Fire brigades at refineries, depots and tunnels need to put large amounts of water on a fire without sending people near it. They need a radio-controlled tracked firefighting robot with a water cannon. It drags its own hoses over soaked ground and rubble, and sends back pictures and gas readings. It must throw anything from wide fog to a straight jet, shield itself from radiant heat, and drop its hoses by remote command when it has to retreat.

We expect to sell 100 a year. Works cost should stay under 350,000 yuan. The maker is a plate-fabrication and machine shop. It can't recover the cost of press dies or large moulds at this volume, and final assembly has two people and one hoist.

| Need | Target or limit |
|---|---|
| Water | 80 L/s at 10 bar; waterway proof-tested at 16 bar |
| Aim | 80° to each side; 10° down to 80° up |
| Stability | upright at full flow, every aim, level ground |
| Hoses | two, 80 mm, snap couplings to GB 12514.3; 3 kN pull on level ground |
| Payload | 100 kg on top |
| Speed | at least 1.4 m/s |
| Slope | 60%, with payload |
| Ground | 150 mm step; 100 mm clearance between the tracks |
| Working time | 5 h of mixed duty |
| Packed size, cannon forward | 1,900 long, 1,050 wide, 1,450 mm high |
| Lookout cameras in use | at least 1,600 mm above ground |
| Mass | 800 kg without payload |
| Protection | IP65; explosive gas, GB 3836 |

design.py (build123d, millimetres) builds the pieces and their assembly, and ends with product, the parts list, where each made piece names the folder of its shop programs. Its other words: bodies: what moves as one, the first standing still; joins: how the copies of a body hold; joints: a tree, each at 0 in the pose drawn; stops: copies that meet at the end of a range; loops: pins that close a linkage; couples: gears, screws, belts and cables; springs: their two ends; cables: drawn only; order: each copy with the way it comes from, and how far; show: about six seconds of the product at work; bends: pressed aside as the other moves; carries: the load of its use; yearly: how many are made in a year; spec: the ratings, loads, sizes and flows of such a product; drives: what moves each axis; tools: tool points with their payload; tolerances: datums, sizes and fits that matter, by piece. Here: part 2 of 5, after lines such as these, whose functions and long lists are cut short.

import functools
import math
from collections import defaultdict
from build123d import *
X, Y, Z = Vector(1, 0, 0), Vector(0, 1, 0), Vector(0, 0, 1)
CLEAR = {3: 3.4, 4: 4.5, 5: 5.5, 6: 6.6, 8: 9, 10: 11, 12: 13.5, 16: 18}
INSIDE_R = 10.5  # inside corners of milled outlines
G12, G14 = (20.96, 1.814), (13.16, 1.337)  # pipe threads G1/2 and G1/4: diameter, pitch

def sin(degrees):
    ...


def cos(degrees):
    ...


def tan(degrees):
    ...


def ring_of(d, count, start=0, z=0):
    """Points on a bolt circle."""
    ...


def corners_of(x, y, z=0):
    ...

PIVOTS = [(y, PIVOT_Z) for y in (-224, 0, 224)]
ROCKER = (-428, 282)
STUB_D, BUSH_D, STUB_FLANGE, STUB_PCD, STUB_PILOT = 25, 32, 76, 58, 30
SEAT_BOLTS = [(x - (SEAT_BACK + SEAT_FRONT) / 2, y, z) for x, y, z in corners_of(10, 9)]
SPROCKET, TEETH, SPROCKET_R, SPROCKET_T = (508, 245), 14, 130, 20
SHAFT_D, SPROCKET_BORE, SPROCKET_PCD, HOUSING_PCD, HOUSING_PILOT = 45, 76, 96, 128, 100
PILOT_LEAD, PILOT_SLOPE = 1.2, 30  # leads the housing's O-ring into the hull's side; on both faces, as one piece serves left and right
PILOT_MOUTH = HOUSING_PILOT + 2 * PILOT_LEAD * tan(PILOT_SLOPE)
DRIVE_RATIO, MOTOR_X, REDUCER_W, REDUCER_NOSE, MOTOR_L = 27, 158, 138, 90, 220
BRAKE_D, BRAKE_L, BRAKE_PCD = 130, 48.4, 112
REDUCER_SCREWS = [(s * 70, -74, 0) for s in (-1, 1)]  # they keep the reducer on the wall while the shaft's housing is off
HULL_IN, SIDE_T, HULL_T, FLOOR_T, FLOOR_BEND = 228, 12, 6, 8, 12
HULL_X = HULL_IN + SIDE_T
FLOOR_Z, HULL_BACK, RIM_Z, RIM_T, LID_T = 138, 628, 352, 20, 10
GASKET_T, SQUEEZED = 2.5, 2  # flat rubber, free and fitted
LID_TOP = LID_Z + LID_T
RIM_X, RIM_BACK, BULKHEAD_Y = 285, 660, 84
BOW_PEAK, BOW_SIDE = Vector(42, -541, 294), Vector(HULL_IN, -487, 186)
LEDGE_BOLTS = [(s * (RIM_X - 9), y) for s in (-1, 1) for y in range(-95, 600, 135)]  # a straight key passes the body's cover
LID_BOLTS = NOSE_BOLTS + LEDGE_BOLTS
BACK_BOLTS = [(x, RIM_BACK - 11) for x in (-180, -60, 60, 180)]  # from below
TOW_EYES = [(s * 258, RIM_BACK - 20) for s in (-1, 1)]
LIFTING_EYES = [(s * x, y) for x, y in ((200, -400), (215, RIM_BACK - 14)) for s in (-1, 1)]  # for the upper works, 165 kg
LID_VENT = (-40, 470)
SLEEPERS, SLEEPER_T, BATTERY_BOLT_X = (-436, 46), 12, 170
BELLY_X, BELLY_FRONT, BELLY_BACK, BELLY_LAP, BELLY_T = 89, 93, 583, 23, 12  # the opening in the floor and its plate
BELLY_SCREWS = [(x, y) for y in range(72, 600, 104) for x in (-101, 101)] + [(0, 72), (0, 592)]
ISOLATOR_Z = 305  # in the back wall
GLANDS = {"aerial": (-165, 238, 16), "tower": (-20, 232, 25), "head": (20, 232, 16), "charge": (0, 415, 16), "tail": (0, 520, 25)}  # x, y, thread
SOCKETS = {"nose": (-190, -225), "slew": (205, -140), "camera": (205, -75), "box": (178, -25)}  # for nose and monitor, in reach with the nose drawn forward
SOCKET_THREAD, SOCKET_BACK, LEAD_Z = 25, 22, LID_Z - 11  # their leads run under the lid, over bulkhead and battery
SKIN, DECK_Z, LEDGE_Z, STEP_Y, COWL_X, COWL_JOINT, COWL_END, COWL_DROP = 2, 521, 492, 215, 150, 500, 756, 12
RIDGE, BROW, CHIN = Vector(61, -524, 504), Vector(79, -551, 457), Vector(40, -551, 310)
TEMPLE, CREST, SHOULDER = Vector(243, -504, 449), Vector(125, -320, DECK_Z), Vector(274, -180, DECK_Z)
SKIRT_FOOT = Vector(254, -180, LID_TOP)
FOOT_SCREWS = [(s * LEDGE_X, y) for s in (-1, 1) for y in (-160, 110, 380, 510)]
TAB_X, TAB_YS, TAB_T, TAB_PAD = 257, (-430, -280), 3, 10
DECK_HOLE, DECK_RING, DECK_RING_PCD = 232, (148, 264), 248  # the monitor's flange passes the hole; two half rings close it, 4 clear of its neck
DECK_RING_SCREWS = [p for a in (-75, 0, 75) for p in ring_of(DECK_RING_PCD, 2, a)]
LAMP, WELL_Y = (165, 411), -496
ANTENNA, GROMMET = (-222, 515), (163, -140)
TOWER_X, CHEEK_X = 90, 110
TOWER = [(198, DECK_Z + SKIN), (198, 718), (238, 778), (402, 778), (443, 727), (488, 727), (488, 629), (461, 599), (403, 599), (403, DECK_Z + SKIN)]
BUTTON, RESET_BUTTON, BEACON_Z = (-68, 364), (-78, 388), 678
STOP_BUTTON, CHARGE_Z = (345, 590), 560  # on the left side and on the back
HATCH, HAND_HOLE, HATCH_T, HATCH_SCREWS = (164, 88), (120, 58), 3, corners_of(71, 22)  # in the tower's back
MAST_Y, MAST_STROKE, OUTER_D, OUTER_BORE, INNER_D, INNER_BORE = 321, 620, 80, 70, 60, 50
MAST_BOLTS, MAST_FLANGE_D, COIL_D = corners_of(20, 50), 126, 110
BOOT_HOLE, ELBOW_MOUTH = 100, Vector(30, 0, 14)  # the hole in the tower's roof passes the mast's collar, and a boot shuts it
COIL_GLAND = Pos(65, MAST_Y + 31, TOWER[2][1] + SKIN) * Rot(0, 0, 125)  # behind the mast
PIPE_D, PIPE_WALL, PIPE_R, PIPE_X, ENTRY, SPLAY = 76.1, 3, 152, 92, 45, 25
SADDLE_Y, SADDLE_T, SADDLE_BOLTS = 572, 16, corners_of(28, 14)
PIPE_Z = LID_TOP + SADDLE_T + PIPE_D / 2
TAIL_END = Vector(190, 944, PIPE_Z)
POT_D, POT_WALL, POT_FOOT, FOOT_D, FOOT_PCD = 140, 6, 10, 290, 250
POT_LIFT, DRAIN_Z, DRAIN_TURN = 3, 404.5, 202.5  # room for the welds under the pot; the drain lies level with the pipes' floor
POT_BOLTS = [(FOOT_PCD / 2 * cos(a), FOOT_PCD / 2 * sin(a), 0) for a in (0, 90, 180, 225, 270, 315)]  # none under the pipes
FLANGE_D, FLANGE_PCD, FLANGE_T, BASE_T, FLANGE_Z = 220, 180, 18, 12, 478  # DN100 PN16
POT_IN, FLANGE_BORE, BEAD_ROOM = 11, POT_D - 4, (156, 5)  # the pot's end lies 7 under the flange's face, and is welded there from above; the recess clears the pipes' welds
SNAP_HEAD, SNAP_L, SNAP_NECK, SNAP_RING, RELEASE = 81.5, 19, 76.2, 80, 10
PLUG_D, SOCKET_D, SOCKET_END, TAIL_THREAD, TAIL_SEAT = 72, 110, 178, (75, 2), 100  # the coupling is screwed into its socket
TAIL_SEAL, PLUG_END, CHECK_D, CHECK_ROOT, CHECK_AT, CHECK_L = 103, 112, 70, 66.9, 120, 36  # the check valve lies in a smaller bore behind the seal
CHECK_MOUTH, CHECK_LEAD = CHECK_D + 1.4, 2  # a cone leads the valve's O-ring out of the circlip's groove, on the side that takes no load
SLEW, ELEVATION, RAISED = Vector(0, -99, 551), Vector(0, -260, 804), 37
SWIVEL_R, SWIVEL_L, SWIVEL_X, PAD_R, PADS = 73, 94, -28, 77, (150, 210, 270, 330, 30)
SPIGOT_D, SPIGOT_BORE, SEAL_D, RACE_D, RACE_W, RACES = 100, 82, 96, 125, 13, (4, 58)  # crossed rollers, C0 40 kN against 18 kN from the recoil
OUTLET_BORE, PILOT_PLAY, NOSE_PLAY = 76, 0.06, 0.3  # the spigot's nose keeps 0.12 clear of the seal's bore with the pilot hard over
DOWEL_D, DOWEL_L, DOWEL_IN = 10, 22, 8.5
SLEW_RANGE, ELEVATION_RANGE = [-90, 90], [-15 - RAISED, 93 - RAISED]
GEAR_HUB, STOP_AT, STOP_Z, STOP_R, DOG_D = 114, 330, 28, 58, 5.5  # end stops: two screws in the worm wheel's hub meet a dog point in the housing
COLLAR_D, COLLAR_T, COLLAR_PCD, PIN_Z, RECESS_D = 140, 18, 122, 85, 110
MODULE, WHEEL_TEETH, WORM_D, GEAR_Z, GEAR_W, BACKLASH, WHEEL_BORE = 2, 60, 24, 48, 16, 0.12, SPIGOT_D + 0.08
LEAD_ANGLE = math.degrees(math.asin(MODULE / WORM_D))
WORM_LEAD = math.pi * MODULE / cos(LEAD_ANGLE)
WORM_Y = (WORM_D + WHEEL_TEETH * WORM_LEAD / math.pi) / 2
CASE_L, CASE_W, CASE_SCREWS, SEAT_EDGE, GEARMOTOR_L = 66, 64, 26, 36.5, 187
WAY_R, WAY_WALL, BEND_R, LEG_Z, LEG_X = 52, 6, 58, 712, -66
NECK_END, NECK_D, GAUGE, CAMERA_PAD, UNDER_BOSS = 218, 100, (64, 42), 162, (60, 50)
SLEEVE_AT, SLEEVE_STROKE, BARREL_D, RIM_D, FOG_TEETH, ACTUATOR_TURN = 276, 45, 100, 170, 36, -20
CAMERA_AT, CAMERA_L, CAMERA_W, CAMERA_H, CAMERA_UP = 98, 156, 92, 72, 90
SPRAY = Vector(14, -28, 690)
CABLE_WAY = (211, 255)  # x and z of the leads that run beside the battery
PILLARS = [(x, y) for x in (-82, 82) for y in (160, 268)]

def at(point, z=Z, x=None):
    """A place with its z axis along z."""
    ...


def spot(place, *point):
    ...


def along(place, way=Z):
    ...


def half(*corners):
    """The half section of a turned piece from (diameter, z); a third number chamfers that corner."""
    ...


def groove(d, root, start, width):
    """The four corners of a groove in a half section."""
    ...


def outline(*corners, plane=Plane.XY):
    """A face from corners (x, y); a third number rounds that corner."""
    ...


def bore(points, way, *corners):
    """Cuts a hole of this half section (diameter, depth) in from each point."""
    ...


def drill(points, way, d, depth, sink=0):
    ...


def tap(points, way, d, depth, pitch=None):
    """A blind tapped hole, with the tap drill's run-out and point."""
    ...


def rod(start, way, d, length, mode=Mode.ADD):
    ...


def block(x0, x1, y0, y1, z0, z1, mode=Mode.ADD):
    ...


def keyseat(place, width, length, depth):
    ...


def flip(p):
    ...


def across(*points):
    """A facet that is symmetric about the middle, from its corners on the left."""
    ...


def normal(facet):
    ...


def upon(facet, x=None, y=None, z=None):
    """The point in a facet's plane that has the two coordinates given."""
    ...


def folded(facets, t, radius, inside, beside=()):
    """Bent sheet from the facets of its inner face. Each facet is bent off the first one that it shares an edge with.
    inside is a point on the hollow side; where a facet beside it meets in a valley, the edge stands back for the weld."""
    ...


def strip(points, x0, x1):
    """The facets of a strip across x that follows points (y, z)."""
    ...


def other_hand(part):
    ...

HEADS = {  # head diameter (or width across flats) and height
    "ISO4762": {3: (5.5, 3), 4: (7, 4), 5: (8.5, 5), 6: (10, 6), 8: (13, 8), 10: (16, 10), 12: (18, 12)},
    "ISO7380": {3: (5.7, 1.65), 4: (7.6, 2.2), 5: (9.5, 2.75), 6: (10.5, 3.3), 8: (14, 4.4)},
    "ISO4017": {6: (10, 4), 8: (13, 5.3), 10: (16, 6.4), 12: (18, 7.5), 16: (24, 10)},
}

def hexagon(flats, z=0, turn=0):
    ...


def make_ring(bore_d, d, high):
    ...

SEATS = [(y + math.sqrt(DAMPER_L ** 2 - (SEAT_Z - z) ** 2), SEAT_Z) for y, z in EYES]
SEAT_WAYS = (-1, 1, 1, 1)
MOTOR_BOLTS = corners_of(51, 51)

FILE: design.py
def make_reducer_input():
    with BuildPart() as pinion:
        revolve(half((19, 6), (36, 6), (36, 30.1), (42, 30.1), (42, 56), (0, 56), (0, 42), (19, 42)))
        add(Solid.make_sphere(42.2).moved(Pos(0, 0, REDUCER_NOSE)), mode=Mode.SUBTRACT)
        block(0, 12.3, -3, 3, 6, 42, Mode.SUBTRACT)
    return pinion.part


def make_drive_stator():
    """z runs from the flange toward the reducer."""
    with BuildPart() as motor:
        revolve(half((19.1, 3), (79.9, 3), (79.9, 0), (112, 0), (112, -30), (126, -36), (126, -MOTOR_L, 1), (19.1, -MOTOR_L), (19.1, 20 - MOTOR_L), (71, 20 - MOTOR_L), (71, -30), (19.1, -30)))
        extrude(outline((-63, -63, 10), (63, -63, 10), (63, 63, 10), (-63, 63, 10)), -12)
        block(-30, 30, 55, 85, -150, -80)
        drill(MOTOR_BOLTS, -Z, CLEAR[8], 12)
        tap(ring_of(BRAKE_PCD, 3, 90, -MOTOR_L), Z, 6, 14)
    return motor.part


def make_drive_rotor():
    with BuildPart() as rotor:
        revolve(half((0, 40), (19, 40, 1), (19, -30.2), (70, -30.2), (70, 20.2 - MOTOR_L), (19, 20.2 - MOTOR_L), (19, -MOTOR_L - 26), (10, -MOTOR_L - 26), (10, -MOTOR_L - 70), (0, -MOTOR_L - 70)))
        block(0, 12, -3, 3, 10, 36)
        block(0, 12, -3, 3, -MOTOR_L - 22, -MOTOR_L - 4)
    return rotor.part


def make_brake_body():
    with BuildPart() as brake:
        revolve(half((96, 0), (BRAKE_D, 0), (BRAKE_D, BRAKE_L, 1), (30, BRAKE_L), (30, 24), (36, 24), (36, 9.2), (96, 9.2)))
        drill(ring_of(BRAKE_PCD, 3, 90), Z, CLEAR[6], BRAKE_L)
        tap(ring_of(66, 2, 0, BRAKE_L), -Z, 4, 10)
    return brake.part


def make_brake_disc():
    with BuildPart() as disc:
        revolve(half((19, 0.2), (95, 0.2), (95, 9), (34, 9), (34, 22), (19, 22)))
        block(-12.3, 0, -3, 3, 0, 22, Mode.SUBTRACT)
    return disc.part


def make_encoder():
    with BuildPart() as encoder:
        revolve(half((10.1, 0), (76, 0), (76, 3), (56, 3), (56, 30, 2), (0, 30), (0, 24), (10.1, 24)))
        drill(ring_of(66, 2), Z, CLEAR[4], 3)
    return encoder.part


# ---------------------------------------------------------------- Hull
BOW_FACE = across(BOW_PEAK, BOW_SIDE)
BOW_FOOT = upon(BOW_FACE, x=HULL_IN, z=FLOOR_Z)
HULL_MIDDLE = (0, 0, 250)


def make_hull_side():
    """Drawn as (y, z) of the robot."""
    back, under = HULL_BACK + FLOOR_T, FLOOR_Z - FLOOR_T
    with BuildPart() as side:
        extrude(outline((BOW_SIDE.Y, RIM_Z), (BOW_SIDE.Y, BOW_SIDE.Z), (BOW_FOOT.Y, FLOOR_Z), (BOW_FOOT.Y + 4, under), (back, under, FLOOR_BEND + FLOOR_T), (back, RIM_Z)), SIDE_T)
        for y, z in [ROCKER, *PIVOTS]:
            drill([(y, z, 0)], Z, STUB_PILOT, SIDE_T)
            drill([(y + u, z + v, 0) for u, v, _ in ring_of(STUB_PCD, 4, 45)], Z, 8, SIDE_T)
        drill([(y + way * u, z + v, 0) for (y, z), way in zip(SEATS, SEAT_WAYS) for u, v, _ in SEAT_BOLTS], Z, CLEAR[10], SIDE_T)
        bore([(*SPROCKET, 0)], Z, (PILOT_MOUTH, 0), (HOUSING_PILOT, PILOT_LEAD), (HOUSING_PILOT, SIDE_T - PILOT_LEAD), (PILOT_MOUTH, SIDE_T))
        drill([(SPROCKET[0] + v, SPROCKET[1] + u, 0) for u, v, _ in ring_of(HOUSING_PCD, 6, 0) + REDUCER_SCREWS], Z, CLEAR[10], SIDE_T)
    return side.part


def rounded(x, y0, y1, r, z=0):
    return outline((-x, y0, r), (x, y0, r), (x, y1, r), (-x, y1, r), plane=Plane.XY.offset(z))


def belly_opening(z=0):
    return rounded(BELLY_X, BELLY_FRONT, BELLY_BACK, 6, z)


def belly_outline():
    return rounded(BELLY_X + BELLY_LAP, BELLY_SCREWS[0][1] - 12, BELLY_SCREWS[-1][1] + 12, 12)


def make_hull_floor():
    with BuildPart() as floor:
        add(folded(strip([(BOW_FOOT.Y, FLOOR_Z), (HULL_BACK, FLOOR_Z), (HULL_BACK, RIM_Z)], -HULL_IN, HULL_IN), FLOOR_T, FLOOR_BEND, HULL_MIDDLE))
        extrude(belly_opening(FLOOR_Z), -FLOOR_T, mode=Mode.SUBTRACT)
        drill([(x, y, FLOOR_Z) for x, y in BELLY_SCREWS], -Z, 6, FLOOR_T)
        drill([(0, HULL_BACK, ISOLATOR_Z)], Y, 22.3, FLOOR_T)
    return floor.part


def make_belly_gasket():
    with BuildPart() as gasket:
        extrude(belly_outline(), GASKET_T)
        extrude(belly_opening(), GASKET_T, mode=Mode.SUBTRACT)
        drill([(x, y, 0) for x, y in BELLY_SCREWS], Z, CLEAR[6], GASKET_T)
    return gasket.part


def make_bow():
    cheek = [BOW_PEAK, BOW_SIDE, Vector(BOW_SIDE.X, BOW_SIDE.Y, RIM_Z), Vector(BOW_PEAK.X, BOW_PEAK.Y, RIM_Z)]
    with BuildPart() as bow:
        add(folded([across(BOW_PEAK, BOW_SIDE, BOW_FOOT), cheek, [flip(p) for p in cheek]], HULL_T, 8, HULL_MIDDLE))
    return bow.part


def make_bow_plate():
    with BuildPart() as plate:
        block(1.3 - BOW_PEAK.X, BOW_PEAK.X - 1.3, BOW_PEAK.Y - HULL_T, BOW_PEAK.Y, BOW_PEAK.Z, RIM_Z)
    return plate.part


def make_bulkhead():
    with BuildPart() as bulkhead:
        extrude(outline((-HULL_IN, FLOOR_Z, 8), (HULL_IN, FLOOR_Z, 8), (HULL_IN, RIM_Z), (-HULL_IN, RIM_Z)), HULL_T)
        extrude(outline((-70, 190, 20), (70, 190, 20), (70, 335, 20), (-70, 335, 20)), HULL_T, mode=Mode.SUBTRACT)
        drill([(s * CABLE_WAY[0], CABLE_WAY[1], 0) for s in (-1, 1)], Z, 22, HULL_T)
    return bulkhead.part


def make_sleeper():
    with BuildPart() as sleeper:
        block(-200, 200, -15, 15, 0, SLEEPER_T)
        drill([(s * BATTERY_BOLT_X, 0, 0) for s in (-1, 1)], Z, 8, SLEEPER_T)
    return sleeper.part


def rim_outline():
    left = [(BOW_PEAK.X, BOW_PEAK.Y - 4), (HULL_X, BOW_SIDE.Y - 4), (RIM_X, BOW_SIDE.Y - 4, 4), (RIM_X, RIM_BACK, 20)]
    return outline(*left, *((-x, *rest) for x, *rest in left[::-1]))


def hatch():
    return outline((-222, -470, 20), (222, -470, 20), (222, 602, 10), (-222, 602, 10))


def make_hull_rim():
    with BuildPart() as rim:
        extrude(rim_outline(), RIM_T)
        extrude(hatch(), RIM_T, mode=Mode.SUBTRACT)
        tap([(x, y, RIM_T) for x, y in LID_BOLTS], -Z, 8, 13)
        drill([(x, y, 0) for x, y in BACK_BOLTS], Z, CLEAR[8], RIM_T)
        drill([(x, y, 0) for x, y in TOW_EYES], Z, 16, RIM_T)
        drill([(x, y, 0) for x, y in LIFTING_EYES[2:]], Z, CLEAR[10], RIM_T)
    return rim.part


def make_lid_gasket():
    with BuildPart() as gasket:
        extrude(rim_outline(), GASKET_T)
        extrude(hatch(), GASKET_T, mode=Mode.SUBTRACT)
        drill([(x, y, 0) for x, y in LID_BOLTS + BACK_BOLTS], Z, CLEAR[8], GASKET_T)
        drill([(x, y, 0) for x, y in TOW_EYES], Z, CLEAR[16], GASKET_T)
        drill([(x, y, 0) for x, y in LIFTING_EYES[2:]], Z, CLEAR[10], GASKET_T)
    return gasket.part


def make_lid():
    with BuildPart() as lid:
        extrude(rim_outline(), LID_T)
        drill([(x, y, 0) for x, y in LID_BOLTS], Z, CLEAR[8], LID_T)
        drill([(x, y, 0) for x, y in TOW_EYES], Z, CLEAR[16], LID_T)
        drill([(*LID_VENT, 0)], Z, 12, LID_T)
        drill([(x, y, 0) for x, y in [*FOOT_SCREWS, *TABS, *PILLARS]] + [(x, MAST_Y + y, 0) for x, y, _ in MAST_BOLTS], Z, 6, LID_T)
        drill([(x, SLEW.Y + y, 0) for x, y, _ in POT_BOLTS] + [(x, y, 0) for x, y in LIFTING_EYES], Z, 10, LID_T)
        drill([(x, y, 0) for x, y in SOCKETS.values()], Z, SOCKET_THREAD, LID_T)
        drill([(x, SADDLE_Y + y, 0) for x, y, _ in SADDLE_BOLTS] + [(x, y, 0) for x, y in BACK_BOLTS], Z, 8, LID_T)
        for x, y, d in GLANDS.values():
            drill([(x, y, 0)], Z, d, LID_T)
        drill([(0, MAST_Y, 0)], Z, OUTER_D + 1, LID_T)
    return lid.part


# ---------------------------------------------------------------- Covers: 2 mm sheet, welded into a nose and a body
UNDER = (0, 0, 300)
CHEEK = [BROW, CHIN, TEMPLE]
PEAK, JAW = upon(CHEEK, x=185, z=481), upon(CHEEK, x=232, z=374)
SKIRT = [SHOULDER, SKIRT_FOOT, TEMPLE]
TABS = [(s * (TAB_X + upon(SKIRT, y=y, z=LID_TOP).X - upon(SKIRT, y=TAB_YS[0], z=LID_TOP).X), y) for s in (-1, 1) for y in TAB_YS]
WALL = [SHOULDER, SKIRT_FOOT, SKIRT_FOOT + Y]
TAIL = [Vector(0, 572, LEDGE_Z), Vector(1, 572, LEDGE_Z), Vector(0, 612, LID_TOP)]
BLISTER_TOP = [Vector(225, -93, 531), Vector(225, 148, 531)]
BLISTER_IN = [Vector(196, -135, DECK_Z), Vector(196, STEP_Y, DECK_Z)]
BLISTER_OUT = [upon(WALL, y=y, z=LEDGE_Z + 2) for y in (-90, STEP_Y)]
KNUCKLE = [upon(WALL, y=y, z=452) for y in (STEP_Y, upon(TAIL, x=0, z=452).Y)]
LEDGE_EDGE = [Vector(240, y, LEDGE_Z) for y in (STEP_Y, TAIL[0].Y)]
SKIRT_END = upon(TAIL, x=SKIRT_FOOT.X, z=SKIRT_FOOT.Z)
SENSOR_FACE = across(BROW, RIDGE)
FACETS = {
    "cheek": [CHIN, BROW, PEAK, TEMPLE, upon(CHEEK, x=77, z=425), upon(CHEEK, x=64, z=376), upon(CHEEK, x=234, z=389), JAW],
    "flank": [RIDGE, BROW, CREST],
    "valley": [BROW, CREST, SHOULDER],
    "wing": [BROW, SHOULDER, PEAK],
    "temple": [SHOULDER, TEMPLE, PEAK],
    "skirt": [SHOULDER, TEMPLE, upon(SKIRT, y=TEMPLE.Y, z=LID_TOP + 1), upon(SKIRT, y=SKIRT_FOOT.Y, z=LID_TOP + 1)],
    "wall": [SKIRT_FOOT, SHOULDER, *BLISTER_OUT, *KNUCKLE, SKIRT_END],
    "blister": [*BLISTER_TOP, *BLISTER_OUT[::-1]],
    "blister in": [*BLISTER_TOP, *BLISTER_IN[::-1]],
    "blister front": [BLISTER_TOP[0], BLISTER_OUT[0], SHOULDER],
    "blister nose": [BLISTER_TOP[0], BLISTER_IN[0], SHOULDER],
    "blister back": [BLISTER_TOP[1], BLISTER_OUT[1], BLISTER_IN[1]],
    "bevel": [*KNUCKLE, *LEDGE_EDGE[::-1]],
    "ledge": [*LEDGE_EDGE, *(Vector(COWL_X + SKIN, p.Y, LEDGE_Z) for p in LEDGE_EDGE[::-1])],
}
DECK = across(CREST, SHOULDER, *BLISTER_IN)
TOWER_STRIP = strip(TOWER, -TOWER_X, TOWER_X)
SHELL = [DECK, SENSOR_FACE, *TOWER_STRIP, *FACETS.values(), *([flip(p) for p in f] for f in FACETS.values())]


def panel(*facets, inside=UNDER):
    return folded([FACETS[f] if isinstance(f, str) else f for f in facets], SKIN, SKIN, inside, SHELL)


def both(name):
    return FACETS[name], [flip(p) for p in FACETS[name]]


SENSOR_OUT = (RIDGE - BROW).cross(X).normalized() * -1
SENSOR = at(upon(SENSOR_FACE, x=0, z=481) + SENSOR_OUT * SKIN, SENSOR_OUT, X)
NOSE_CAMERA = at((0, BROW.Y - SKIN, 412), -Y, X)


def make_nose_mask():
    with BuildPart() as mask:
        add(panel(across(CHIN, BROW), *both("cheek"), SENSOR_FACE))
        for place, d, screws in ((SENSOR, 16, 34), (NOSE_CAMERA, 26, 21)):
            drill([place.position], -along(place), d, SKIN)
            drill([spot(place, s * screws, 0, 0) for s in (-1, 1)], -along(place), CLEAR[4], SKIN)
    return mask.part


def make_bonnet():
    with BuildPart() as bonnet:
        add(panel(across(RIDGE, CREST), *both("flank"), inside=(0, -400, 300)))
    return bonnet.part


def make_left_wing():
    with BuildPart() as wing:
        add(panel("valley", "wing"))
    return wing.part


def make_right_wing():
    return other_hand(make_left_wing())


def make_left_front_skirt():
    with BuildPart() as skirt:
        add(panel("skirt", "temple"))
    return skirt.part


def make_right_front_skirt():
    return other_hand(make_left_front_skirt())


def make_cover_tab():
    """Holds the front skirt down; drawn about its screw."""
    edge = [(upon(SKIRT, y=TAB_YS[0] + y, z=LID_TOP + TAB_PAD + TAB_T).X + SKIN / abs(normal(SKIRT).X) - TAB_X, y) for y in (14, -14)]
    with BuildPart() as tab:
        extrude(outline(*edge, (12, -14, 2), (12, 14, 2)), TAB_T / 2, both=True)
        drill([(0, 0, TAB_T / 2)], -Z, CLEAR[6], TAB_T)
    return tab.part


def make_tab_pad():
    with BuildPart() as pad:
        extrude(outline((-11, -12, 1), (11, -12, 1), (11, 12, 1), (-11, 12, 1)), TAB_PAD)
        drill([(0, 0, 0)], Z, CLEAR[6], TAB_PAD)
    return pad.part


def make_left_side_skirt():
    foot = [SKIRT_FOOT, SKIRT_END, SKIRT_END + X * (RIM_X - 1 - SKIRT_FOOT.X), SKIRT_FOOT + X * (RIM_X - 1 - SKIRT_FOOT.X)]
    with BuildPart() as skirt:
        add(panel("wall", foot))
        drill([(x, y, LID_TOP) for x, y in FOOT_SCREWS if x > 0], Z, CLEAR[6], 5)
        drill([(x, y, LID_TOP) for x, y in LEDGE_BOLTS if x > 0], Z, CLEAR[8], 5)
    return skirt.part


def make_right_side_skirt():
    return other_hand(make_left_side_skirt())


def make_left_blister():
    with BuildPart() as blister:
        add(panel("blister", "blister in", "blister front", "blister back"))
    return blister.part


def make_right_blister():
    return other_hand(make_left_blister())


def make_blister_nose():
    with BuildPart() as gusset:
        add(panel("blister nose"))
    return gusset.part


def make_deck():
    with BuildPart() as deck:
        add(panel(DECK))
        drill([(SLEW.X, SLEW.Y, DECK_Z)], Z, DECK_HOLE, SKIN)
        drill([(SLEW.X + x, SLEW.Y + y, DECK_Z) for x, y, _ in DECK_RING_SCREWS], Z, 5.4, SKIN)
        drill([(*GROMMET, DECK_Z)], Z, 44, SKIN)
    return deck.part

def make_deck_ring():
    with BuildPart() as ring:
        add(make_ring(*DECK_RING, SKIN))
        block(-DECK_RING[1], 0.25, -DECK_RING[1], DECK_RING[1], 0, SKIN, Mode.SUBTRACT)
        drill([p for p in DECK_RING_SCREWS if p[0] > 0], Z, CLEAR[4], SKIN)
    return ring.part


def make_clinch_nut():
    with BuildPart() as nut:
        revolve(half((4, -0.9), (5.4, -0.9), (5.4, 0), (7.9, 0), (7.9, 2), (4, 2)))
    return nut.part


def make_deck_bearer():
    """Drawn as (x, z); its leg stands on the lid between the pipes."""
    left = [(45, LID_TOP), (45, DECK_Z - 40, 8), (190, DECK_Z - 40), (190, DECK_Z)]
    with BuildPart() as bearer:
        extrude(outline(*left, *((-x, *rest) for x, *rest in left[::-1])), 4)
    return bearer.part


def cowl_facets(start, end, drop, foot):
    ribs = [[Vector(x, y, z - d) for x, z in ((COWL_X - 24, DECK_Z), (COWL_X, DECK_Z - 16))] + [Vector(COWL_X, y, foot)] for y, d in ((start, 0), (end, drop))]
    left = [[ribs[0][k], ribs[1][k], ribs[1][k + 1], ribs[0][k + 1]] for k in (0, 1)]
    return [across(ribs[0][0], ribs[1][0]), *left, *([flip(p) for p in f] for f in left)]


def make_pipe_cowl():
    with BuildPart() as cowl:
        add(panel(*cowl_facets(STEP_Y, COWL_JOINT, 0, LEDGE_Z - 14)))
        extrude(outline((1 - TOWER_X, 222, 3), (TOWER_X - 1, 222, 3), (TOWER_X - 1, 400, 3), (1 - TOWER_X, 400, 3), plane=Plane.XY.offset(DECK_Z)), SKIN, mode=Mode.SUBTRACT)
    return cowl.part


def make_tail_cowl():
    with BuildPart() as cowl:
        add(panel(*cowl_facets(COWL_JOINT, COWL_END, COWL_DROP, LID_TOP + 2)))
    return cowl.part


def make_cowl_end():
    """Drawn as (x, z); the arches pass over the pipes."""
    top, low = DECK_Z - COWL_DROP, LID_TOP + 2
    left = [(COWL_X - 24, top), (COWL_X, top - 16), (COWL_X, top - 28), (52, top - 28, 30), (52, low)]
    with BuildPart() as end:
        extrude(outline(*left, *((-x, *rest) for x, *rest in left[::-1])), SKIN)
    return end.part


def make_left_ledge():
    with BuildPart() as ledge:
        add(panel("ledge", "bevel"))
    return ledge.part


def make_right_ledge():
    with BuildPart() as ledge:
        add(other_hand(make_left_ledge()))
        drill([(*ANTENNA, LEDGE_Z)], Z, 12.5, SKIN)
    return ledge.part


def make_step_plate():
    """Closes the step from the deck down to the ledge; drawn as (x, z)."""
    with BuildPart() as plate:
        extrude(outline((COWL_X - 24, DECK_Z), *((p.X, p.Z) for p in (BLISTER_IN[1], BLISTER_OUT[1], KNUCKLE[0])), (COWL_X, KNUCKLE[0].Z), (COWL_X, DECK_Z - 16)), SKIN)
    return plate.part


TAIL_UP = (TAIL[0] - TAIL[2]).normalized()


def make_tail_plate():
    """Closes the ledge at the back; drawn as x and the way up its slope."""
    corners = [upon(TAIL, x=COWL_X + SKIN, z=z) for z in (SKIRT_END.Z, LEDGE_Z)] + [LEDGE_EDGE[1], KNUCKLE[1], SKIRT_END]
    with BuildPart() as plate:
        extrude(outline(*((p.X, (p - TAIL[0]).dot(TAIL_UP)) for p in corners)), SKIN / 2, both=True)
    return plate.part


def make_left_lamp_well():
    low, high, inner = LID_TOP + 1, TEMPLE.Z - 2, upon(CHEEK, x=66, z=LID_TOP + 1) + Y * 3
    outer = [upon(SKIRT, y=WELL_Y - SKIN, z=z) for z in (low, high)]
    plate = [*(Vector(p.X, WELL_Y, p.Z) for p in outer), Vector(126, WELL_Y, high), Vector(126, WELL_Y, low)]
    with BuildPart() as well:
        add(panel(plate, [plate[3], plate[2], Vector(inner.X, inner.Y, high), inner]))
        drill([(LAMP[0], WELL_Y, LAMP[1])], -Y, 20.5, SKIN)
    return well.part


def make_right_lamp_well():
    return other_hand(make_left_lamp_well())


IN_TOWER = (0, 320, 660)
TOWER_HATCH = at((0, TOWER[5][0] + SKIN, BEACON_Z), Y, X)


def hatch_face(size):
    return rounded(size[0] / 2, -size[1] / 2, size[1] / 2, 6)


def make_tower_hatch():
    """Carries the beacon; a hand reaches the buttons and the charging socket through its hole."""
    with BuildPart() as plate:
        extrude(hatch_face(HATCH), HATCH_T)
        drill([(0, 0, 0)], Z, 20.5, HATCH_T)
        drill(HATCH_SCREWS, Z, CLEAR[5], HATCH_T)
    return plate.part


def make_hatch_frame():
    with BuildPart() as frame:
        extrude(hatch_face(HATCH), 5)
        extrude(hatch_face(HAND_HOLE), 5, mode=Mode.SUBTRACT)
        drill(HATCH_SCREWS, Z, 5, 5)
    return frame.part


def make_tower_hood():
    with BuildPart() as hood:
        add(panel(*TOWER_STRIP[:4], inside=IN_TOWER))
        drill([(0, MAST_Y, TOWER[2][1])], Z, BOOT_HOLE, SKIN)
        drill([COIL_GLAND.position], -Z, 16.2, SKIN)
        drill([(*BUTTON, TOWER[2][1])], Z, 22.3, SKIN)
        drill([(*RESET_BUTTON, TOWER[2][1])], Z, 12.3, SKIN)
    return hood.part


def make_tower_back():
    with BuildPart() as back:
        add(panel(*TOWER_STRIP[4:], inside=IN_TOWER))
        extrude(TOWER_HATCH * hatch_face(HAND_HOLE), -SKIN, mode=Mode.SUBTRACT)
        drill([spot(TOWER_HATCH, *p) for p in HATCH_SCREWS], -Y, CLEAR[5], SKIN)
        drill([(0, TOWER[-1][0], CHARGE_Z)], Y, 22.3, SKIN)
    return back.part


def make_tower_side():
    """Drawn as (y, z)."""
    with BuildPart() as side:
        extrude(outline(*TOWER), SKIN)
    return side.part


def make_stop_side():
    with BuildPart() as side:
        add(make_tower_side())
        drill([(*STOP_BUTTON, 0)], Z, 22.3, SKIN)
    return side.part


def make_left_tower_cheek():
    """A raised panel with bevelled edges, which wraps round the tower's front."""
    foot, front, rise = TOWER[0][1], TOWER[0][0] - SKIN - 0.02, CHEEK_X - TOWER_X - SKIN - 0.02
    face = [Vector(CHEEK_X, y, z) for y, z in ((front, foot), (front, 668), (247, 748), (388, 748), (431, 698), (538, 698), (538, 667), (283, 667), (243, 610), (243, foot))]
    flanges = [[face[0], face[1], Vector(0.1, front, face[1].Z), Vector(0.1, front, foot)]]
    for k, lean, trim in ((2, 0.25, (1, 1)), (3, 0.25, (1, 1)), (4, 0.25, (1, 22)), (5, 0.25, (22, 1)), (7, 0.8, (1, 22)), (8, 0.8, (22, 22)), (9, 0.8, (22, 1))):
        a, b = face[k - 1], face[k]
        way = (b - a).normalized()
        out = X.cross(way) * rise * lean - X * rise
        flanges.append([a, b, b - way * trim[1] + out, a + way * trim[0] + out])
    with BuildPart() as cheek:
        add(folded([face, *flanges], SKIN, SKIN, (-5000, 320, 700)))
    return cheek.part


def make_right_tower_cheek():
    return other_hand(make_left_tower_cheek())


# ---------------------------------------------------------------- Water supply
POT = Vector(SLEW.X, SLEW.Y, LID_TOP)
POT_PORT = Vector(0, 0, PIPE_Z - LID_TOP - POT_LIFT)
DRAIN = Rot(0, 0, DRAIN_TURN) * at((POT_D / 2, 0, DRAIN_Z - LID_TOP - POT_LIFT), X, Y)
INLET_WAY = Vector(-sin(SPLAY), -cos(SPLAY), 0)
PIPE_START = Vector(POT.X, POT.Y, PIPE_Z) + Vector(sin(ENTRY), cos(ENTRY), 0) * 50
PIPE_CORNERS = [Vector(PIPE_X, POT.Y + PIPE_X / tan(ENTRY), PIPE_Z), TAIL_END + INLET_WAY * ((TAIL_END.X - PIPE_X) / sin(SPLAY))]
PIPE_END = TAIL_END + INLET_WAY * (SOCKET_END - 12)


def make_feed_pipe():
    """One pipe serves both sides, turned over; z = 0 is its middle."""
    a, b, c, d = (p - Z * PIPE_Z for p in (PIPE_START, *PIPE_CORNERS, PIPE_END))
    with BuildPart() as pipe:
        with BuildLine() as path:
            FilletPolyline(a, b, c, d, radius=PIPE_R)
        with BuildSketch(Plane(a, z_dir=b - a)):
            Circle(PIPE_D / 2)
            Circle(PIPE_D / 2 - PIPE_WALL, mode=Mode.SUBTRACT)
        sweep(path=path.line)
    return pipe.part


def make_manifold_pot():
    with BuildPart() as pot:
        add(make_ring(POT_D - 2 * POT_WALL, POT_D, FLANGE_Z + POT_IN - LID_TOP - POT_LIFT))
        for way in (X, Y):
            drill([POT_PORT], way, PIPE_D + 0.4, POT_D)
        drill([DRAIN.position], -along(DRAIN), G14[0], 2 * POT_WALL)
    return pot.part


def make_manifold_bottom():
    with BuildPart() as bottom:
        rod((0, 0, 0), Z, POT_D - 2 * POT_WALL - 0.4, POT_FOOT)
    return bottom.part


def make_drain_valve():
    """Shut by the water's pressure, as drawn; without it, its spring opens it and the waterway runs empty over the lid."""
    with BuildPart() as valve:
        revolve(half((0, -8), (G14[0], -8), (G14[0], 0), (15, 0), (15, 26, 1), (8, 26), (8, 16), (0, 16)))
        extrude(hexagon(17), 10)
    return valve.part


def make_manifold_foot():
    """Takes the jet's recoil, 1.5 kN m, into the lid."""
    with BuildPart() as foot:
        add(make_ring(POT_D + 0.4, FOOT_D, POT_FOOT))
        drill(POT_BOLTS, Z, CLEAR[10], POT_FOOT)
    return foot.part


def make_pipe_saddle():
    """Takes the hoses' pull into the lid."""
    with BuildPart() as saddle:
        extrude(rounded(PIPE_X + 30, -28, 28, 8), SADDLE_T)
        drill(SADDLE_BOLTS, Z, CLEAR[8], SADDLE_T)
    return saddle.part


def make_manifold_flange():
    """DN100 PN16, with tapped holes."""
    with BuildPart() as flange:
        revolve(half((BEAD_ROOM[0], 0), (FLANGE_D, 0, 1), (FLANGE_D, FLANGE_T, 1), (FLANGE_BORE, FLANGE_T, 1), (FLANGE_BORE, POT_IN), (POT_D + 0.4, POT_IN), (POT_D + 0.4, BEAD_ROOM[1], 0.5), BEAD_ROOM))
        drill(ring_of(FLANGE_PCD, 8, 22.5), Z, 16, FLANGE_T)
    return flange.part


def make_flange_gasket():
    with BuildPart() as gasket:
        add(make_ring(FLANGE_BORE + 2, FLANGE_D, GASKET_T))
        drill(ring_of(FLANGE_PCD, 8, 22.5), Z, CLEAR[16], GASKET_T)
    return gasket.part


BASE_Z = FLANGE_Z + FLANGE_T + SQUEEZED


def make_monitor_base():
    """DN100 PN16 below, the swivel's collar above."""
    top = SLEW.Z - COLLAR_T - 1 - BASE_Z
    with BuildPart() as base:
        revolve(half((SEAL_D, 0, 2.5), (FLANGE_D, 0, 1), (FLANGE_D, BASE_T, 1), (COLLAR_D, BASE_T), (COLLAR_D, top, 1), (SEAL_D, top, 1.5)))
        drill(ring_of(FLANGE_PCD, 8, 22.5), Z, CLEAR[16], BASE_T)
        tap(ring_of(COLLAR_PCD, 8, 22.5, top), -Z, 6, 12)
    return base.part


# An inlet's z runs forward from the end of its hose tail; y is up
SOCKET_NOSE, SOCKET_FACE, SOCKET_BODY, SOCKET_FLAT = 84, 80, 122, 51
COLLAR_OD, COLLAR_FLANGE, COLLAR_END = 94, 45, 106
TAIL_RELIEF, RAM_Y, RAM_MOTOR_Y, SHOE_T = 4, -64, -75, 5.5
RAM_SCREWS = [(x, -SOCKET_FLAT, 140) for x in (-13, 13)]


def make_inlet_socket():
    d = TAIL_THREAD[0]
    with BuildPart() as socket:
        revolve(half((d, SOCKET_FACE, 1), (SOCKET_NOSE, SOCKET_FACE, 1), (SOCKET_NOSE, SOCKET_BODY), (SOCKET_D, SOCKET_BODY, 2), (SOCKET_D, SOCKET_END, 10), (PIPE_D + 0.3, SOCKET_END),
                     (PIPE_D + 0.3, SOCKET_END - 12), (66, SOCKET_END - 12), (66, CHECK_AT + CHECK_L), (CHECK_D, CHECK_AT + CHECK_L), (CHECK_D, CHECK_AT + CHECK_LEAD), (CHECK_MOUTH, CHECK_AT),
                     *groove(CHECK_D, CHECK_D + 3, CHECK_AT - 2.65, 2.65)[2::-1], (CHECK_D, PLUG_END + 2), (PLUG_D, PLUG_END + 1), *groove(PLUG_D, PLUG_D + 4.7, TAIL_SEAL, 4)[::-1],
                     (PLUG_D, TAIL_SEAT, 0.5), (d + 0.6, TAIL_SEAT), (d + 0.6, TAIL_SEAT - TAIL_RELIEF), (d, TAIL_SEAT - TAIL_RELIEF)))
        block(-40, 40, -60, -SOCKET_FLAT, SOCKET_BODY - 2, SOCKET_END, Mode.SUBTRACT)
        tap(RAM_SCREWS, Y, 5, 8)
    return socket.part


def make_hose_tail():
    """The pawls of the hose's coupling snap in behind its head; they take 8.4 kN at 16 bar."""
    d, plug = TAIL_THREAD[0], PLUG_D - 0.15
    with BuildPart() as tail:
        revolve(half((62, 0, 2), (SNAP_HEAD, 0, 2), (SNAP_HEAD, SNAP_L), (SNAP_NECK, SNAP_L), (SNAP_NECK, SOCKET_FACE - TAIL_RELIEF), *groove(d, d - 3, SOCKET_FACE - TAIL_RELIEF, TAIL_RELIEF)[1:],
                     (d, TAIL_SEAT, 0.5), (plug, TAIL_SEAT), (plug, PLUG_END - 3), (plug - 2, PLUG_END), (62, PLUG_END)))
    return tail.part


def make_release_collar():
    """The coupling's ring, pushed out. It slides on the neck and on the socket, 87 from end to end; a hand or the actuator pushes it, and the pawls push it back."""
    neck, nose, step = SNAP_NECK + 0.3, SOCKET_NOSE + 0.4, SOCKET_FACE - RELEASE
    with BuildPart() as collar:
        revolve(half((neck, SNAP_L), (SNAP_RING, SNAP_L, 0.8), (SNAP_RING, COLLAR_FLANGE), (96, COLLAR_FLANGE, 1), (96, COLLAR_FLANGE + 5, 1), (SNAP_RING + 2, COLLAR_FLANGE + 5), (SNAP_RING + 2, step - 5),
                     (COLLAR_OD, step - 5), *groove(COLLAR_OD, COLLAR_OD - 1.6, step + 12, 2), (COLLAR_OD, COLLAR_END, 0.5), (nose, COLLAR_END, 0.5), (nose, step), (neck, step, 0.5)))
    return collar.part


def make_check_valve():
    with BuildPart() as valve:
        revolve(half((62, 0), (CHECK_D - 0.1, 0), *groove(CHECK_D - 0.1, CHECK_ROOT, CHECK_L / 2 - 1.4, 2.8), (CHECK_D - 0.1, CHECK_L, 0.5), (62, CHECK_L)))
        block(-32, 32, -2, 2, 4, 10)
        for s in (-1, 1):
            extrude(outline((-29, 8), (29, 8), (24, 35, 12), (-24, 35, 12), plane=Plane.XZ.offset(s * 2)), 0.75, both=True)
    return valve.part


def make_release_case():
    with BuildPart() as case:
        block(-19, 19, -SOCKET_FLAT - 6, -SOCKET_FLAT, 126, 154)
        extrude(outline((-8, RAM_Y - 14, 4), (8, RAM_Y - 14, 4), (8, -SOCKET_FLAT - 6), (-8, -SOCKET_FLAT - 6), plane=Plane.XY.offset(124)), 36)
        rod((0, RAM_MOTOR_Y, 158), Z, 32, 72)
        bore([(0, RAM_Y, 124)], Z, (10.1, 0), (10.1, 10), (13, 10), (13, 22 + RELEASE))
        drill(RAM_SCREWS, -Y, CLEAR[5], 6)
    return case.part


def make_release_rod():
    """Drawn in. Its shoe rides on the socket's nose, and pushes on the ring's end, 45 from the axis."""
    z = COLLAR_END + RELEASE
    with BuildPart() as ram:
        rod((0, RAM_Y, z), Z, 10, 30)
        rod((0, RAM_Y, 134 + RELEASE), Z, 12.8, 12)
        extrude(outline((-10, RAM_Y - 7, 5), (10, RAM_Y - 7, 5), (10, -38), (-10, -38), plane=Plane.XY.offset(z)), SHOE_T)
        rod((0, 0, z), Z, SOCKET_NOSE + 0.6, SHOE_T, Mode.SUBTRACT)
    return ram.part


# ---------------------------------------------------------------- Swivel, for slew and elevation; z runs from the spigot's collar into the housing
WORM = Vector(0, WORM_Y, GEAR_Z)
CASE_BACK = WORM_Y + CASE_W / 2
WORM_SEAT = CASE_L - 14  # inner faces of the worm's bearings, 7002
CLIP_Z, CLIP_ROOT = RACES[1] + RACE_W, 97.3
NOSE_SEAL, FOOT_SEAL, SEAL_ROOT = 82, -COLLAR_T - 9, SEAL_D - 4.7
STRAP_SCREWS, GREASED_PADS, GREASE_Z = [(x, CASE_BACK, GEAR_Z) for x in (-40, 40)], PADS[1:4], RACES[0] + RACE_W / 2
STOP_LAP = math.degrees(math.atan(DOG_D / 2 / STOP_R) + math.asin(HEADS["ISO4762"][5][0] / 2 / math.hypot(STOP_R, DOG_D / 2)))
STOP_LUGS = {  # on the slew the housing turns, on the elevation the wheel; one lug for each end of the range
    "slew": [STOP_AT + end + s * STOP_LAP for s, end in zip((-1, 1), SLEW_RANGE)],
    "elevation": [STOP_AT - end - s * STOP_LAP for s, end in zip((-1, 1), ELEVATION_RANGE)],
}


def make_swivel_housing():
    with BuildPart() as housing:
        with BuildSketch() as ring:
            Circle(SWIVEL_R)
            for angle in PADS:
                add(outline((60, -20), (SWIVEL_R - 2, -15), (PAD_R, -9), (PAD_R, 9), (SWIVEL_R - 2, 15), (60, 20)).rotate(Axis.Z, angle))
            fillet([v for v in ring.vertices() if abs(math.hypot(v.X, v.Y) - SWIVEL_R) < 0.01 and abs(v.Y) > 0.01], INSIDE_R)
        extrude(amount=SWIVEL_L)
        extrude(outline((-CASE_L, 30), (CASE_L, 30), (CASE_L, CASE_BACK), (-CASE_L, CASE_BACK), plane=Plane.XY.offset(GEAR_Z)), CASE_W / 2, both=True)
        bore([(0, 0, 0)], Z, (117, 0), (117, RACES[0]), (RACE_D, RACES[0]), (RACE_D, SWIVEL_L - 1), (RACE_D + 2, SWIVEL_L))
        for s in (-1, 1):
            block(*sorted((s * CASE_L, s * PAD_R)), SEAT_EDGE, CASE_BACK, 0, SWIVEL_L, Mode.SUBTRACT)
            bore([WORM + X * s * CASE_L], X * -s, (32, 0), (32, CASE_L - WORM_SEAT), (29, CASE_L - WORM_SEAT), (29, CASE_L))
            tap([WORM + Vector(s * CASE_L, y, z) for y, z, _ in corners_of(CASE_SCREWS, CASE_SCREWS)], X * -s, 5, 10)
        for p, way in radial(2 * PAD_R, PADS, PIN_Z):
            drill([p], way, DOWEL_D, 16)
        for p, way in radial(2 * PAD_R, GREASED_PADS, GREASE_Z) + radial(2 * PAD_R, [STOP_AT], STOP_Z):
            drill([p], way, 8, 16)
        tap(STRAP_SCREWS, -Y, 6, 12)
    return housing.part


def make_swivel_spigot():
    nose, pilot, foot = SEAL_D - NOSE_PLAY, SEAL_D - PILOT_PLAY, -COLLAR_T - 1
    with BuildPart() as spigot:
        revolve(half((SPIGOT_BORE, foot - 12), (pilot, foot - 12, 1), *groove(pilot, SEAL_ROOT, FOOT_SEAL, 4), (pilot, foot), (COLLAR_D, foot, 1), (COLLAR_D, -1, 1), (107, -1), (107, RACES[0]),
                     (SPIGOT_D, RACES[0]), *groove(SPIGOT_D, CLIP_ROOT, CLIP_Z, 1.3), (SPIGOT_D, CLIP_Z + 6.5, 1), (nose, CLIP_Z + 6.5), *groove(nose, SEAL_ROOT, NOSE_SEAL, 4),
                     (nose, SWIVEL_L - 3, 1), (SPIGOT_BORE, SWIVEL_L - 3)))
        bore(ring_of(COLLAR_PCD, 8, 22.5, -1), -Z, (11, 0), (11, 7), (CLEAR[6], 7), (CLEAR[6], COLLAR_T))
        keyseat(at((SPIGOT_D / 2, 0, (RACES[0] + RACE_W + RACES[1]) / 2), X, Z), 6, 32, 3.5)
        for p, way in radial(COLLAR_D, range(0, 360, 90), -1 - COLLAR_T / 2):
            drill([p], way, 6, 5)
    return spigot.part


def wheel_hub_section():
    """Its ends touch the bearings' inner rings only."""
    low, high = RACES[0] + RACE_W, RACES[1]
    return half((WHEEL_BORE, low, 0.5), (GEAR_HUB - 4, low), (GEAR_HUB - 4, low + 2), (GEAR_HUB, low + 2), (GEAR_HUB, high - 2), (GEAR_HUB - 4, high - 2), (GEAR_HUB - 4, high), (WHEEL_BORE, high))


def make_worm_wheel():
    """It is run in on its worm, which beds a throat into the flanks; hobbed straight through"""
    pitch = WHEEL_TEETH * WORM_LEAD / math.pi / 2
    pressure = math.atan(tan(20) / cos(LEAD_ANGLE))
    radii = [pitch + MODULE * k for k in (-1.25, -0.6, 0, 0.5, 1)]

    def flank(r):
        a = math.acos(pitch * math.cos(pressure) / r)
        return math.degrees((WORM_LEAD / 2 - BACKLASH) / 2 / pitch + math.tan(pressure) - pressure - math.tan(a) + a)

    twist = math.degrees(GEAR_W * tan(LEAD_ANGLE) / pitch)
    low, start = GEAR_Z - GEAR_W / 2, 90 + 180 / WHEEL_TEETH - twist / 2
    flanks = [[Vector(r * cos(a), r * sin(a), low) for r in radii[::-s] for a in [start + 360 * k / WHEEL_TEETH + s * flank(r)]] for k in range(WHEEL_TEETH) for s in (-1, 1)]
    rim = Wire([edge for a, b in zip(flanks, flanks[1:] + flanks[:1]) for edge in (Edge.make_spline(a), Edge.make_line(a[-1], b[0]))])
    with BuildPart() as wheel:
        add(Solid.extrude_linear_with_rotation(Face(rim), (0, 0, low), (0, 0, GEAR_W), twist))
        revolve(wheel_hub_section())
        drill([(0, 0, 0)], Z, WHEEL_BORE, SWIVEL_L)
        block(0, SPIGOT_D / 2 + 2.8, -3, 3, 0, SWIVEL_L, Mode.SUBTRACT)
        for p, way in radial(GEAR_HUB, sum(STOP_LUGS.values(), []), STOP_Z):
            drill([p], way, 5, 9)
    return wheel.part


WORM_TURNS, WORM_ROOT, WORM_TIP = 7, WORM_D - 2.5 * MODULE, WORM_D + 2 * MODULE
WORM_GAP = WORM_LEAD / 2 - 2.5 * MODULE * tan(20)
WORM_HALF = (WORM_TURNS - 1) * WORM_LEAD / 2


def worm_section(stock=0):
    """stock is left on the bearings' seats for grinding."""
    neck, seat = WORM_ROOT - 0.6, 15.01 + stock
    return half((0, -CASE_L + 2), (seat, -CASE_L + 2, 0.5), (seat, -WORM_SEAT), (neck, -WORM_SEAT), (neck, -WORM_HALF), (WORM_TIP, -WORM_HALF, 3), (WORM_TIP, WORM_HALF, 3), (neck, WORM_HALF),
                (neck, WORM_SEAT), (seat, WORM_SEAT), (seat, WORM_SEAT + 10, 0.5), (9.97, WORM_SEAT + 10), (9.97, CASE_L + 34, 0.5), (0, CASE_L + 34))


def make_worm():
    """z runs from the motor to the hand knob; a bore and a slot take the gearmotor's shaft and tang."""
    rise, z = 2.25 * MODULE + 0.5, -WORM_HALF - WORM_LEAD
    gap = half((WORM_ROOT, z - WORM_GAP / 2), (WORM_TIP + 1, z - WORM_GAP / 2 - rise * tan(20)), (WORM_TIP + 1, z + WORM_GAP / 2 + rise * tan(20)), (WORM_ROOT, z + WORM_GAP / 2))
    turn = Solid.sweep(gap, Wire([Edge.make_helix(WORM_LEAD, WORM_LEAD, WORM_D / 2, center=(0, 0, z))]), is_frenet=True)
    with BuildPart() as worm:
        revolve(worm_section())
        for k in range(WORM_TURNS + 1):
            add(turn.moved(Pos(0, 0, k * WORM_LEAD)), mode=Mode.SUBTRACT)
        block(-10, 10, -2.55, 2.55, -CASE_L, -CASE_L + 10, Mode.SUBTRACT)
        drill([(0, 0, -CASE_L)], Z, 8, 10)
    return worm.part


def square_flange(high):
    extrude(outline(*((x, y, 4) for x, y in ((-32, -32), (32, -32), (32, 32), (-32, 32)))), high)


def make_worm_cover():
    with BuildPart() as cover:
        square_flange(6)
        rod((0, 0, 0), -Z, 31.9, CASE_L - WORM_SEAT - 9)
        bore([(0, 0, 6)], -Z, (10.2, 0), (10.2, 6), (26, 6), (26, 12))
        drill(corners_of(CASE_SCREWS, CASE_SCREWS), Z, CLEAR[5], 6)
    return cover.part


def make_hand_knob():
    with BuildPart() as knob:
        revolve(half((10, 0), (22, 0), (22, 14), (56, 16), (56, 28, 2), (0, 28), (0, 22), (10, 22)))
        with Locations((0, 0, 22)), PolarLocations(32, 7):
            Cylinder(8, 16, mode=Mode.SUBTRACT)
        drill([(0, 0, 7)], X, 4, 12)
    return knob.part


MOTOR_PORT = Vector(0, -48, 124)


def make_gearmotor_case():
    """z runs from the flange back along the can."""
    with BuildPart() as motor:
        square_flange(10)
        revolve(half((12.1, 0), (26, 0), (26, WORM_SEAT + 9 - CASE_L), (31.9, WORM_SEAT + 9 - CASE_L), (31.9, 0), (60, 0), (60, 44), (63, 46), (63, 150), (65, 150, 0.5), (65, 154, 0.5), (60, 154),
                     (60, GEARMOTOR_L, 1), (0, GEARMOTOR_L), (0, 20), (20.2, 20), (20.2, 14), (12.1, 14)))
        for d, z in ((60, 30), (63, 143)):
            for p, way in radial(d - 2, range(20, 360, 90) if z > 100 else (0, 180), z):
                rod(p, -way, 5.5, 2.5)
        drill(corners_of(CASE_SCREWS, CASE_SCREWS), Z, CLEAR[5], 10)
        rod(MOTOR_PORT, Y, 21, 24)
        drill([MOTOR_PORT], Y, 16, 14)
    return motor.part


def make_gearmotor_shaft():
    with BuildPart() as shaft:
        revolve(half((0, -1.5), (12, -1.5), (12, 14.1), (20, 14.1), (20, 19.9), (0, 19.9)))
        block(-5.4, 5.4, -2.5, 2.5, -9.5, -1.5)
        rod((0, 0, -9.5), Z, 7.95, 8)
    return shaft.part


# ---------------------------------------------------------------- Waterway castings
def pipe_along(path, r):
    """A round bar along lines and arcs."""
    return Solid.sweep(Face(Wire.make_circle(r, Plane(path[0] @ 0, z_dir=path[0] % 0))), Wire(path))


def turtle(point, heading, *moves):
    """A path in the XY plane: a number goes straight on, (radius, degrees) turns to the left."""
    point, edges = Vector(point), []
    for move in moves:
        way = Vector(cos(heading), sin(heading), 0)
        if isinstance(move, tuple):
            hub = point + Z.cross(way) * math.copysign(move[0], move[1])
            middle, end = (hub + (point - hub).rotate(Axis.Z, move[1] * k) for k in (0.5, 1))
            edges.append(Edge.make_three_point_arc(point, middle, end))
            point, heading = end, heading + move[1]
        else:
            edges.append(Edge.make_line(point, point + way * move))
            point += way * move
    return edges


def pilot(place):
    """The end of a casting that goes into a swivel housing, in the housing's coordinates."""
    return Solid.revolve(half((0, CLIP_Z), (RACE_D - PILOT_PLAY, CLIP_Z, 1), (RACE_D - PILOT_PLAY, SWIVEL_L), (COLLAR_D, SWIVEL_L), (COLLAR_D, SWIVEL_L + 6), (2 * WAY_R - 4, SWIVEL_L + 8), (0, SWIVEL_L + 8)), 360, Axis.Z).moved(place)


def machine_pilot(place):
    bore([spot(place, 0, 0, CLIP_Z)], along(place), (RECESS_D, 0), (RECESS_D, 7.5), (SEAL_D + 2, 7.5), (SEAL_D, 8.5), (SEAL_D, SWIVEL_L - CLIP_Z - 2))
    for p, way in radial(RACE_D, PADS, PIN_Z):
        drill([spot(place, *p)], along(place, way), DOWEL_D, DOWEL_IN)


# The slew elbow is drawn in its parting plane: x as the robot's, y up from the slew housing, z forward
SLEW_SEAT = at((0, 0, 0), Y, X)
LEG_Y = LEG_Z - SLEW.Z
SPRAY_PORT = Vector(SPRAY.X, SPRAY.Z - SLEW.Z, SLEW.Y - SPRAY.Y + 15)


def slew_elbow_path(past=0):
    return turtle((0, SWIVEL_L - 4 - past), 90, LEG_Y - BEND_R - SWIVEL_L + 4 + past, (BEND_R, 90), -LEG_X - BEND_R + past)


def slew_elbow_outside(past=0):
    with BuildPart() as outside:
        add(pipe_along(slew_elbow_path(past), WAY_R))
        add(Solid.make_cone(17, 22, 44, Plane(at(SPRAY_PORT, Z))))
    return outside.part


def make_slew_elbow():
    with BuildPart() as elbow:
        add([slew_elbow_outside(), pilot(SLEW_SEAT)])
        add(pipe_along(slew_elbow_path(30), WAY_R - WAY_WALL), mode=Mode.SUBTRACT)
        machine_pilot(SLEW_SEAT)
        drill([SPRAY_PORT], Z, G12[0], 50)
    return elbow.part


# The return bend is drawn in its parting plane: x as the robot's, y from the elevation axis to the lower leg
LEG_WAY = Vector(0, SLEW.Y - ELEVATION.Y, LEG_Z - ELEVATION.Z)
RETURN = at(ELEVATION, X.cross(LEG_WAY), X)
ELEVATION_SWIVEL = at(ELEVATION + X * SWIVEL_X, -X, Z)
RETURN_SEAT = RETURN.inverse() * ELEVATION_SWIVEL
RETURN_R, RETURN_X = LEG_WAY.length / 2, SWIVEL_X - SWIVEL_L - 9
BOSS = Vector(RETURN_X - 126, -10, 0)


def return_bend_path(past=0):
    return turtle((RETURN_X + 13 + past, 0), 180, 13 + past, (RETURN_R, -180), LEG_X - RETURN_X + past)


def return_bend_outside(past=0):
    hub = Vector(RETURN_X, RETURN_R, 0)
    with BuildPart() as outside:
        add(pipe_along(return_bend_path(past), WAY_R))
        add(Solid.make_cone(25, 29, 80 + past, Plane(at(BOSS - X * past, X))))
        spine = half((2 * RETURN_R + 90, -14), (2 * (RETURN_R + WAY_R + 2), -11), (2 * (RETURN_R + WAY_R + 3), 0), (2 * (RETURN_R + WAY_R + 2), 11), (2 * RETURN_R + 90, 14))
        add(Solid.revolve(spine, 120, Axis.Z).moved(Pos(hub) * Rot(0, 0, 105)))
        band = half((2 * RETURN_R + 88, -18), (2 * (RETURN_R + WAY_R + 0.5), -16), (2 * (RETURN_R + WAY_R + 1.5), 0), (2 * (RETURN_R + WAY_R + 0.5), 16), (2 * RETURN_R + 88, 18))
        add(Solid.revolve(band, 150, Axis.Z).moved(Pos(hub) * Rot(0, 0, 90)))
        for s in (-1, 1):
            bead = Face(Wire.make_circle(4, Plane((RETURN_R + (WAY_R - 2.5) * cos(60), 0, s * (WAY_R - 2.5) * sin(60)), z_dir=Y)))
            add(Solid.revolve(bead, 120, Axis.Z).moved(Pos(hub) * Rot(0, 0, 120)))
        for angle in (120, 160, 200, 240):
            add(Solid.make_torus(WAY_R - 2, 4, Plane(hub + Vector(cos(angle), sin(angle), 0) * RETURN_R, Z, (-sin(angle), cos(angle), 0))))
    return outside.part


def make_return_bend():
    with BuildPart() as bend:
        add([return_bend_outside(), pilot(RETURN_SEAT)])
        add(pipe_along(return_bend_path(30), WAY_R - WAY_WALL), mode=Mode.SUBTRACT)
        machine_pilot(RETURN_SEAT)
        tap([BOSS + (0, y, z) for y, z, _ in ring_of(38, 4, 45)], X, 4, 8)
    return bend.part


def make_boss_cap():
    with BuildPart() as cap:
        rod((0, 0, 0), Z, 50, 4)
        drill(ring_of(38, 4, 45, 4), -Z, CLEAR[4], 4, 9.4)
    return cap.part


# The outlet elbow is drawn in its parting plane: x as the robot's, y back along the jet, z up
JET = Vector(0, -cos(RAISED), sin(RAISED))
NOZZLE = at(ELEVATION, JET, X)
OUTLET = at(ELEVATION, JET.cross(X), X)
OUTLET_FACE, OUTLET_R, SWING = SWIVEL_X + COLLAR_T + 1, 54, 58
OUTLET_SCREWS = [(OUTLET_FACE, y, z) for y, z, _ in ring_of(COLLAR_PCD, 8, 22.5 + RAISED)]
NECK_AT, NECK_RING = NECK_END - 26, NECK_END - 10  # the nozzle's coupling turns on the neck, and pulls on a ring in its groove
CLOCK_R, CLOCK_D, CLOCK_IN = 44, 4, 8  # a dowel sets the nozzle's angle

PAD_TOP, PAD_W, GAUGE_TOP = CAMERA_UP - 10, 20, 78
PAD_SCREWS = [(-PAD_W, -CAMERA_PAD + y, PAD_TOP - 11) for y in (-10, 10)]


def outlet_path(past=0):
    lead = 34
    slant = (OUTLET_FACE + lead + OUTLET_R * (2 * cos(SWING) - 1)) / sin(SWING)
    path = turtle((OUTLET_FACE - past, 0), 0, lead + past, (OUTLET_R, -90 - SWING), slant, (OUTLET_R, SWING))
    return [*path, Edge.make_line(path[-1] @ 1, (0, -NECK_END - past, 0))]


def outlet_outside(past=0):
    with BuildPart() as outside:
        add(pipe_along(outlet_path(past), WAY_R))
        add(Solid.revolve(half((0, -7 * past), (COLLAR_D, -past), (COLLAR_D, 16), (2 * WAY_R - 4, 19), (0, 19)), 360, Axis.Z).moved(at((OUTLET_FACE, 0, 0), X)))
        add(Solid.make_cone(22, 16, GAUGE_TOP - 20, Plane((GAUGE[0], -GAUGE[1], 20))))
        add(Solid.make_cone(13, 8, 14, Plane((UNDER_BOSS[0], -UNDER_BOSS[1], -40), z_dir=-Z)))
        loft([outline(*((x * w, y * w - CAMERA_PAD, 5) for x, y in ((-1, -1), (1, -1), (1, 1), (-1, 1))), plane=Plane.XY.offset(z)) for w, z in ((PAD_W + 4.5, 20), (PAD_W + 1.5, PAD_TOP))])
    return outside.part


def make_outlet_elbow():
    with BuildPart() as elbow:
        add(outlet_outside())
        add(pipe_along(outlet_path(5), OUTLET_BORE / 2), mode=Mode.SUBTRACT)
        rod((OUTLET_FACE, 0, 0), -X, COLLAR_D + 4, COLLAR_T + 1, Mode.SUBTRACT)
        bore([(OUTLET_FACE, 0, 0)], X, (SEAL_D + 2, 0), (SEAL_D, 1), (SEAL_D, 12.5))
        for d, start, length in ((NECK_D, NECK_AT, NECK_END - NECK_AT), (CLIP_ROOT, NECK_RING - 0.1, 1.3)):
            add(make_ring(d, 130, length).moved(at((0, -start, 0), -Y)), mode=Mode.SUBTRACT)
        drill([(0, -NECK_END, CLOCK_R)], Y, CLOCK_D + 0.1, CLOCK_IN)
        block(-40, -PAD_W, -CAMERA_PAD - 30, -CAMERA_PAD + 30, PAD_TOP - 22, PAD_TOP, Mode.SUBTRACT)
        tap(OUTLET_SCREWS, X, 6, 11)
        tap(PAD_SCREWS, X, 6, 12)
        bore([(GAUGE[0], -GAUGE[1], GAUGE_TOP)], -Z, (G14[0], 0), (G14[0], 12), (11.8, 12), (11.8, 50))
    return elbow.part


# ---------------------------------------------------------------- Nozzle; z runs along the jet from the elevation axis, y is up
BODY_AT, HEX_AT, HEX_FLATS, THREAD_D, LIP, WEB = NECK_END + SQUEEZED, 248, 112, 110, 426, (360, 388)
BARREL_SEALS, SLEEVE_RIM = [SLEEVE_AT + SLEEVE_STROKE + z for z in (6, 16)], 414
THROAT_D, FOG_ANGLE, RING_GAP, SPOKES, SPOKE_W = OUTLET_BORE, 135, 9.25, 3, 6
LIP_ROOT = LIP - 6 / tan(FOG_ANGLE / 2)
ACTUATOR = Rot(0, 0, ACTUATOR_TURN)
ACTUATOR_SCREWS = [(HEX_FLATS / 2, y, (HEX_AT + SLEEVE_AT) / 2) for y in (-15, 15)]
PEGS, PEG_D = (SLEEVE_AT + 30, SLEEVE_AT + 40), 6
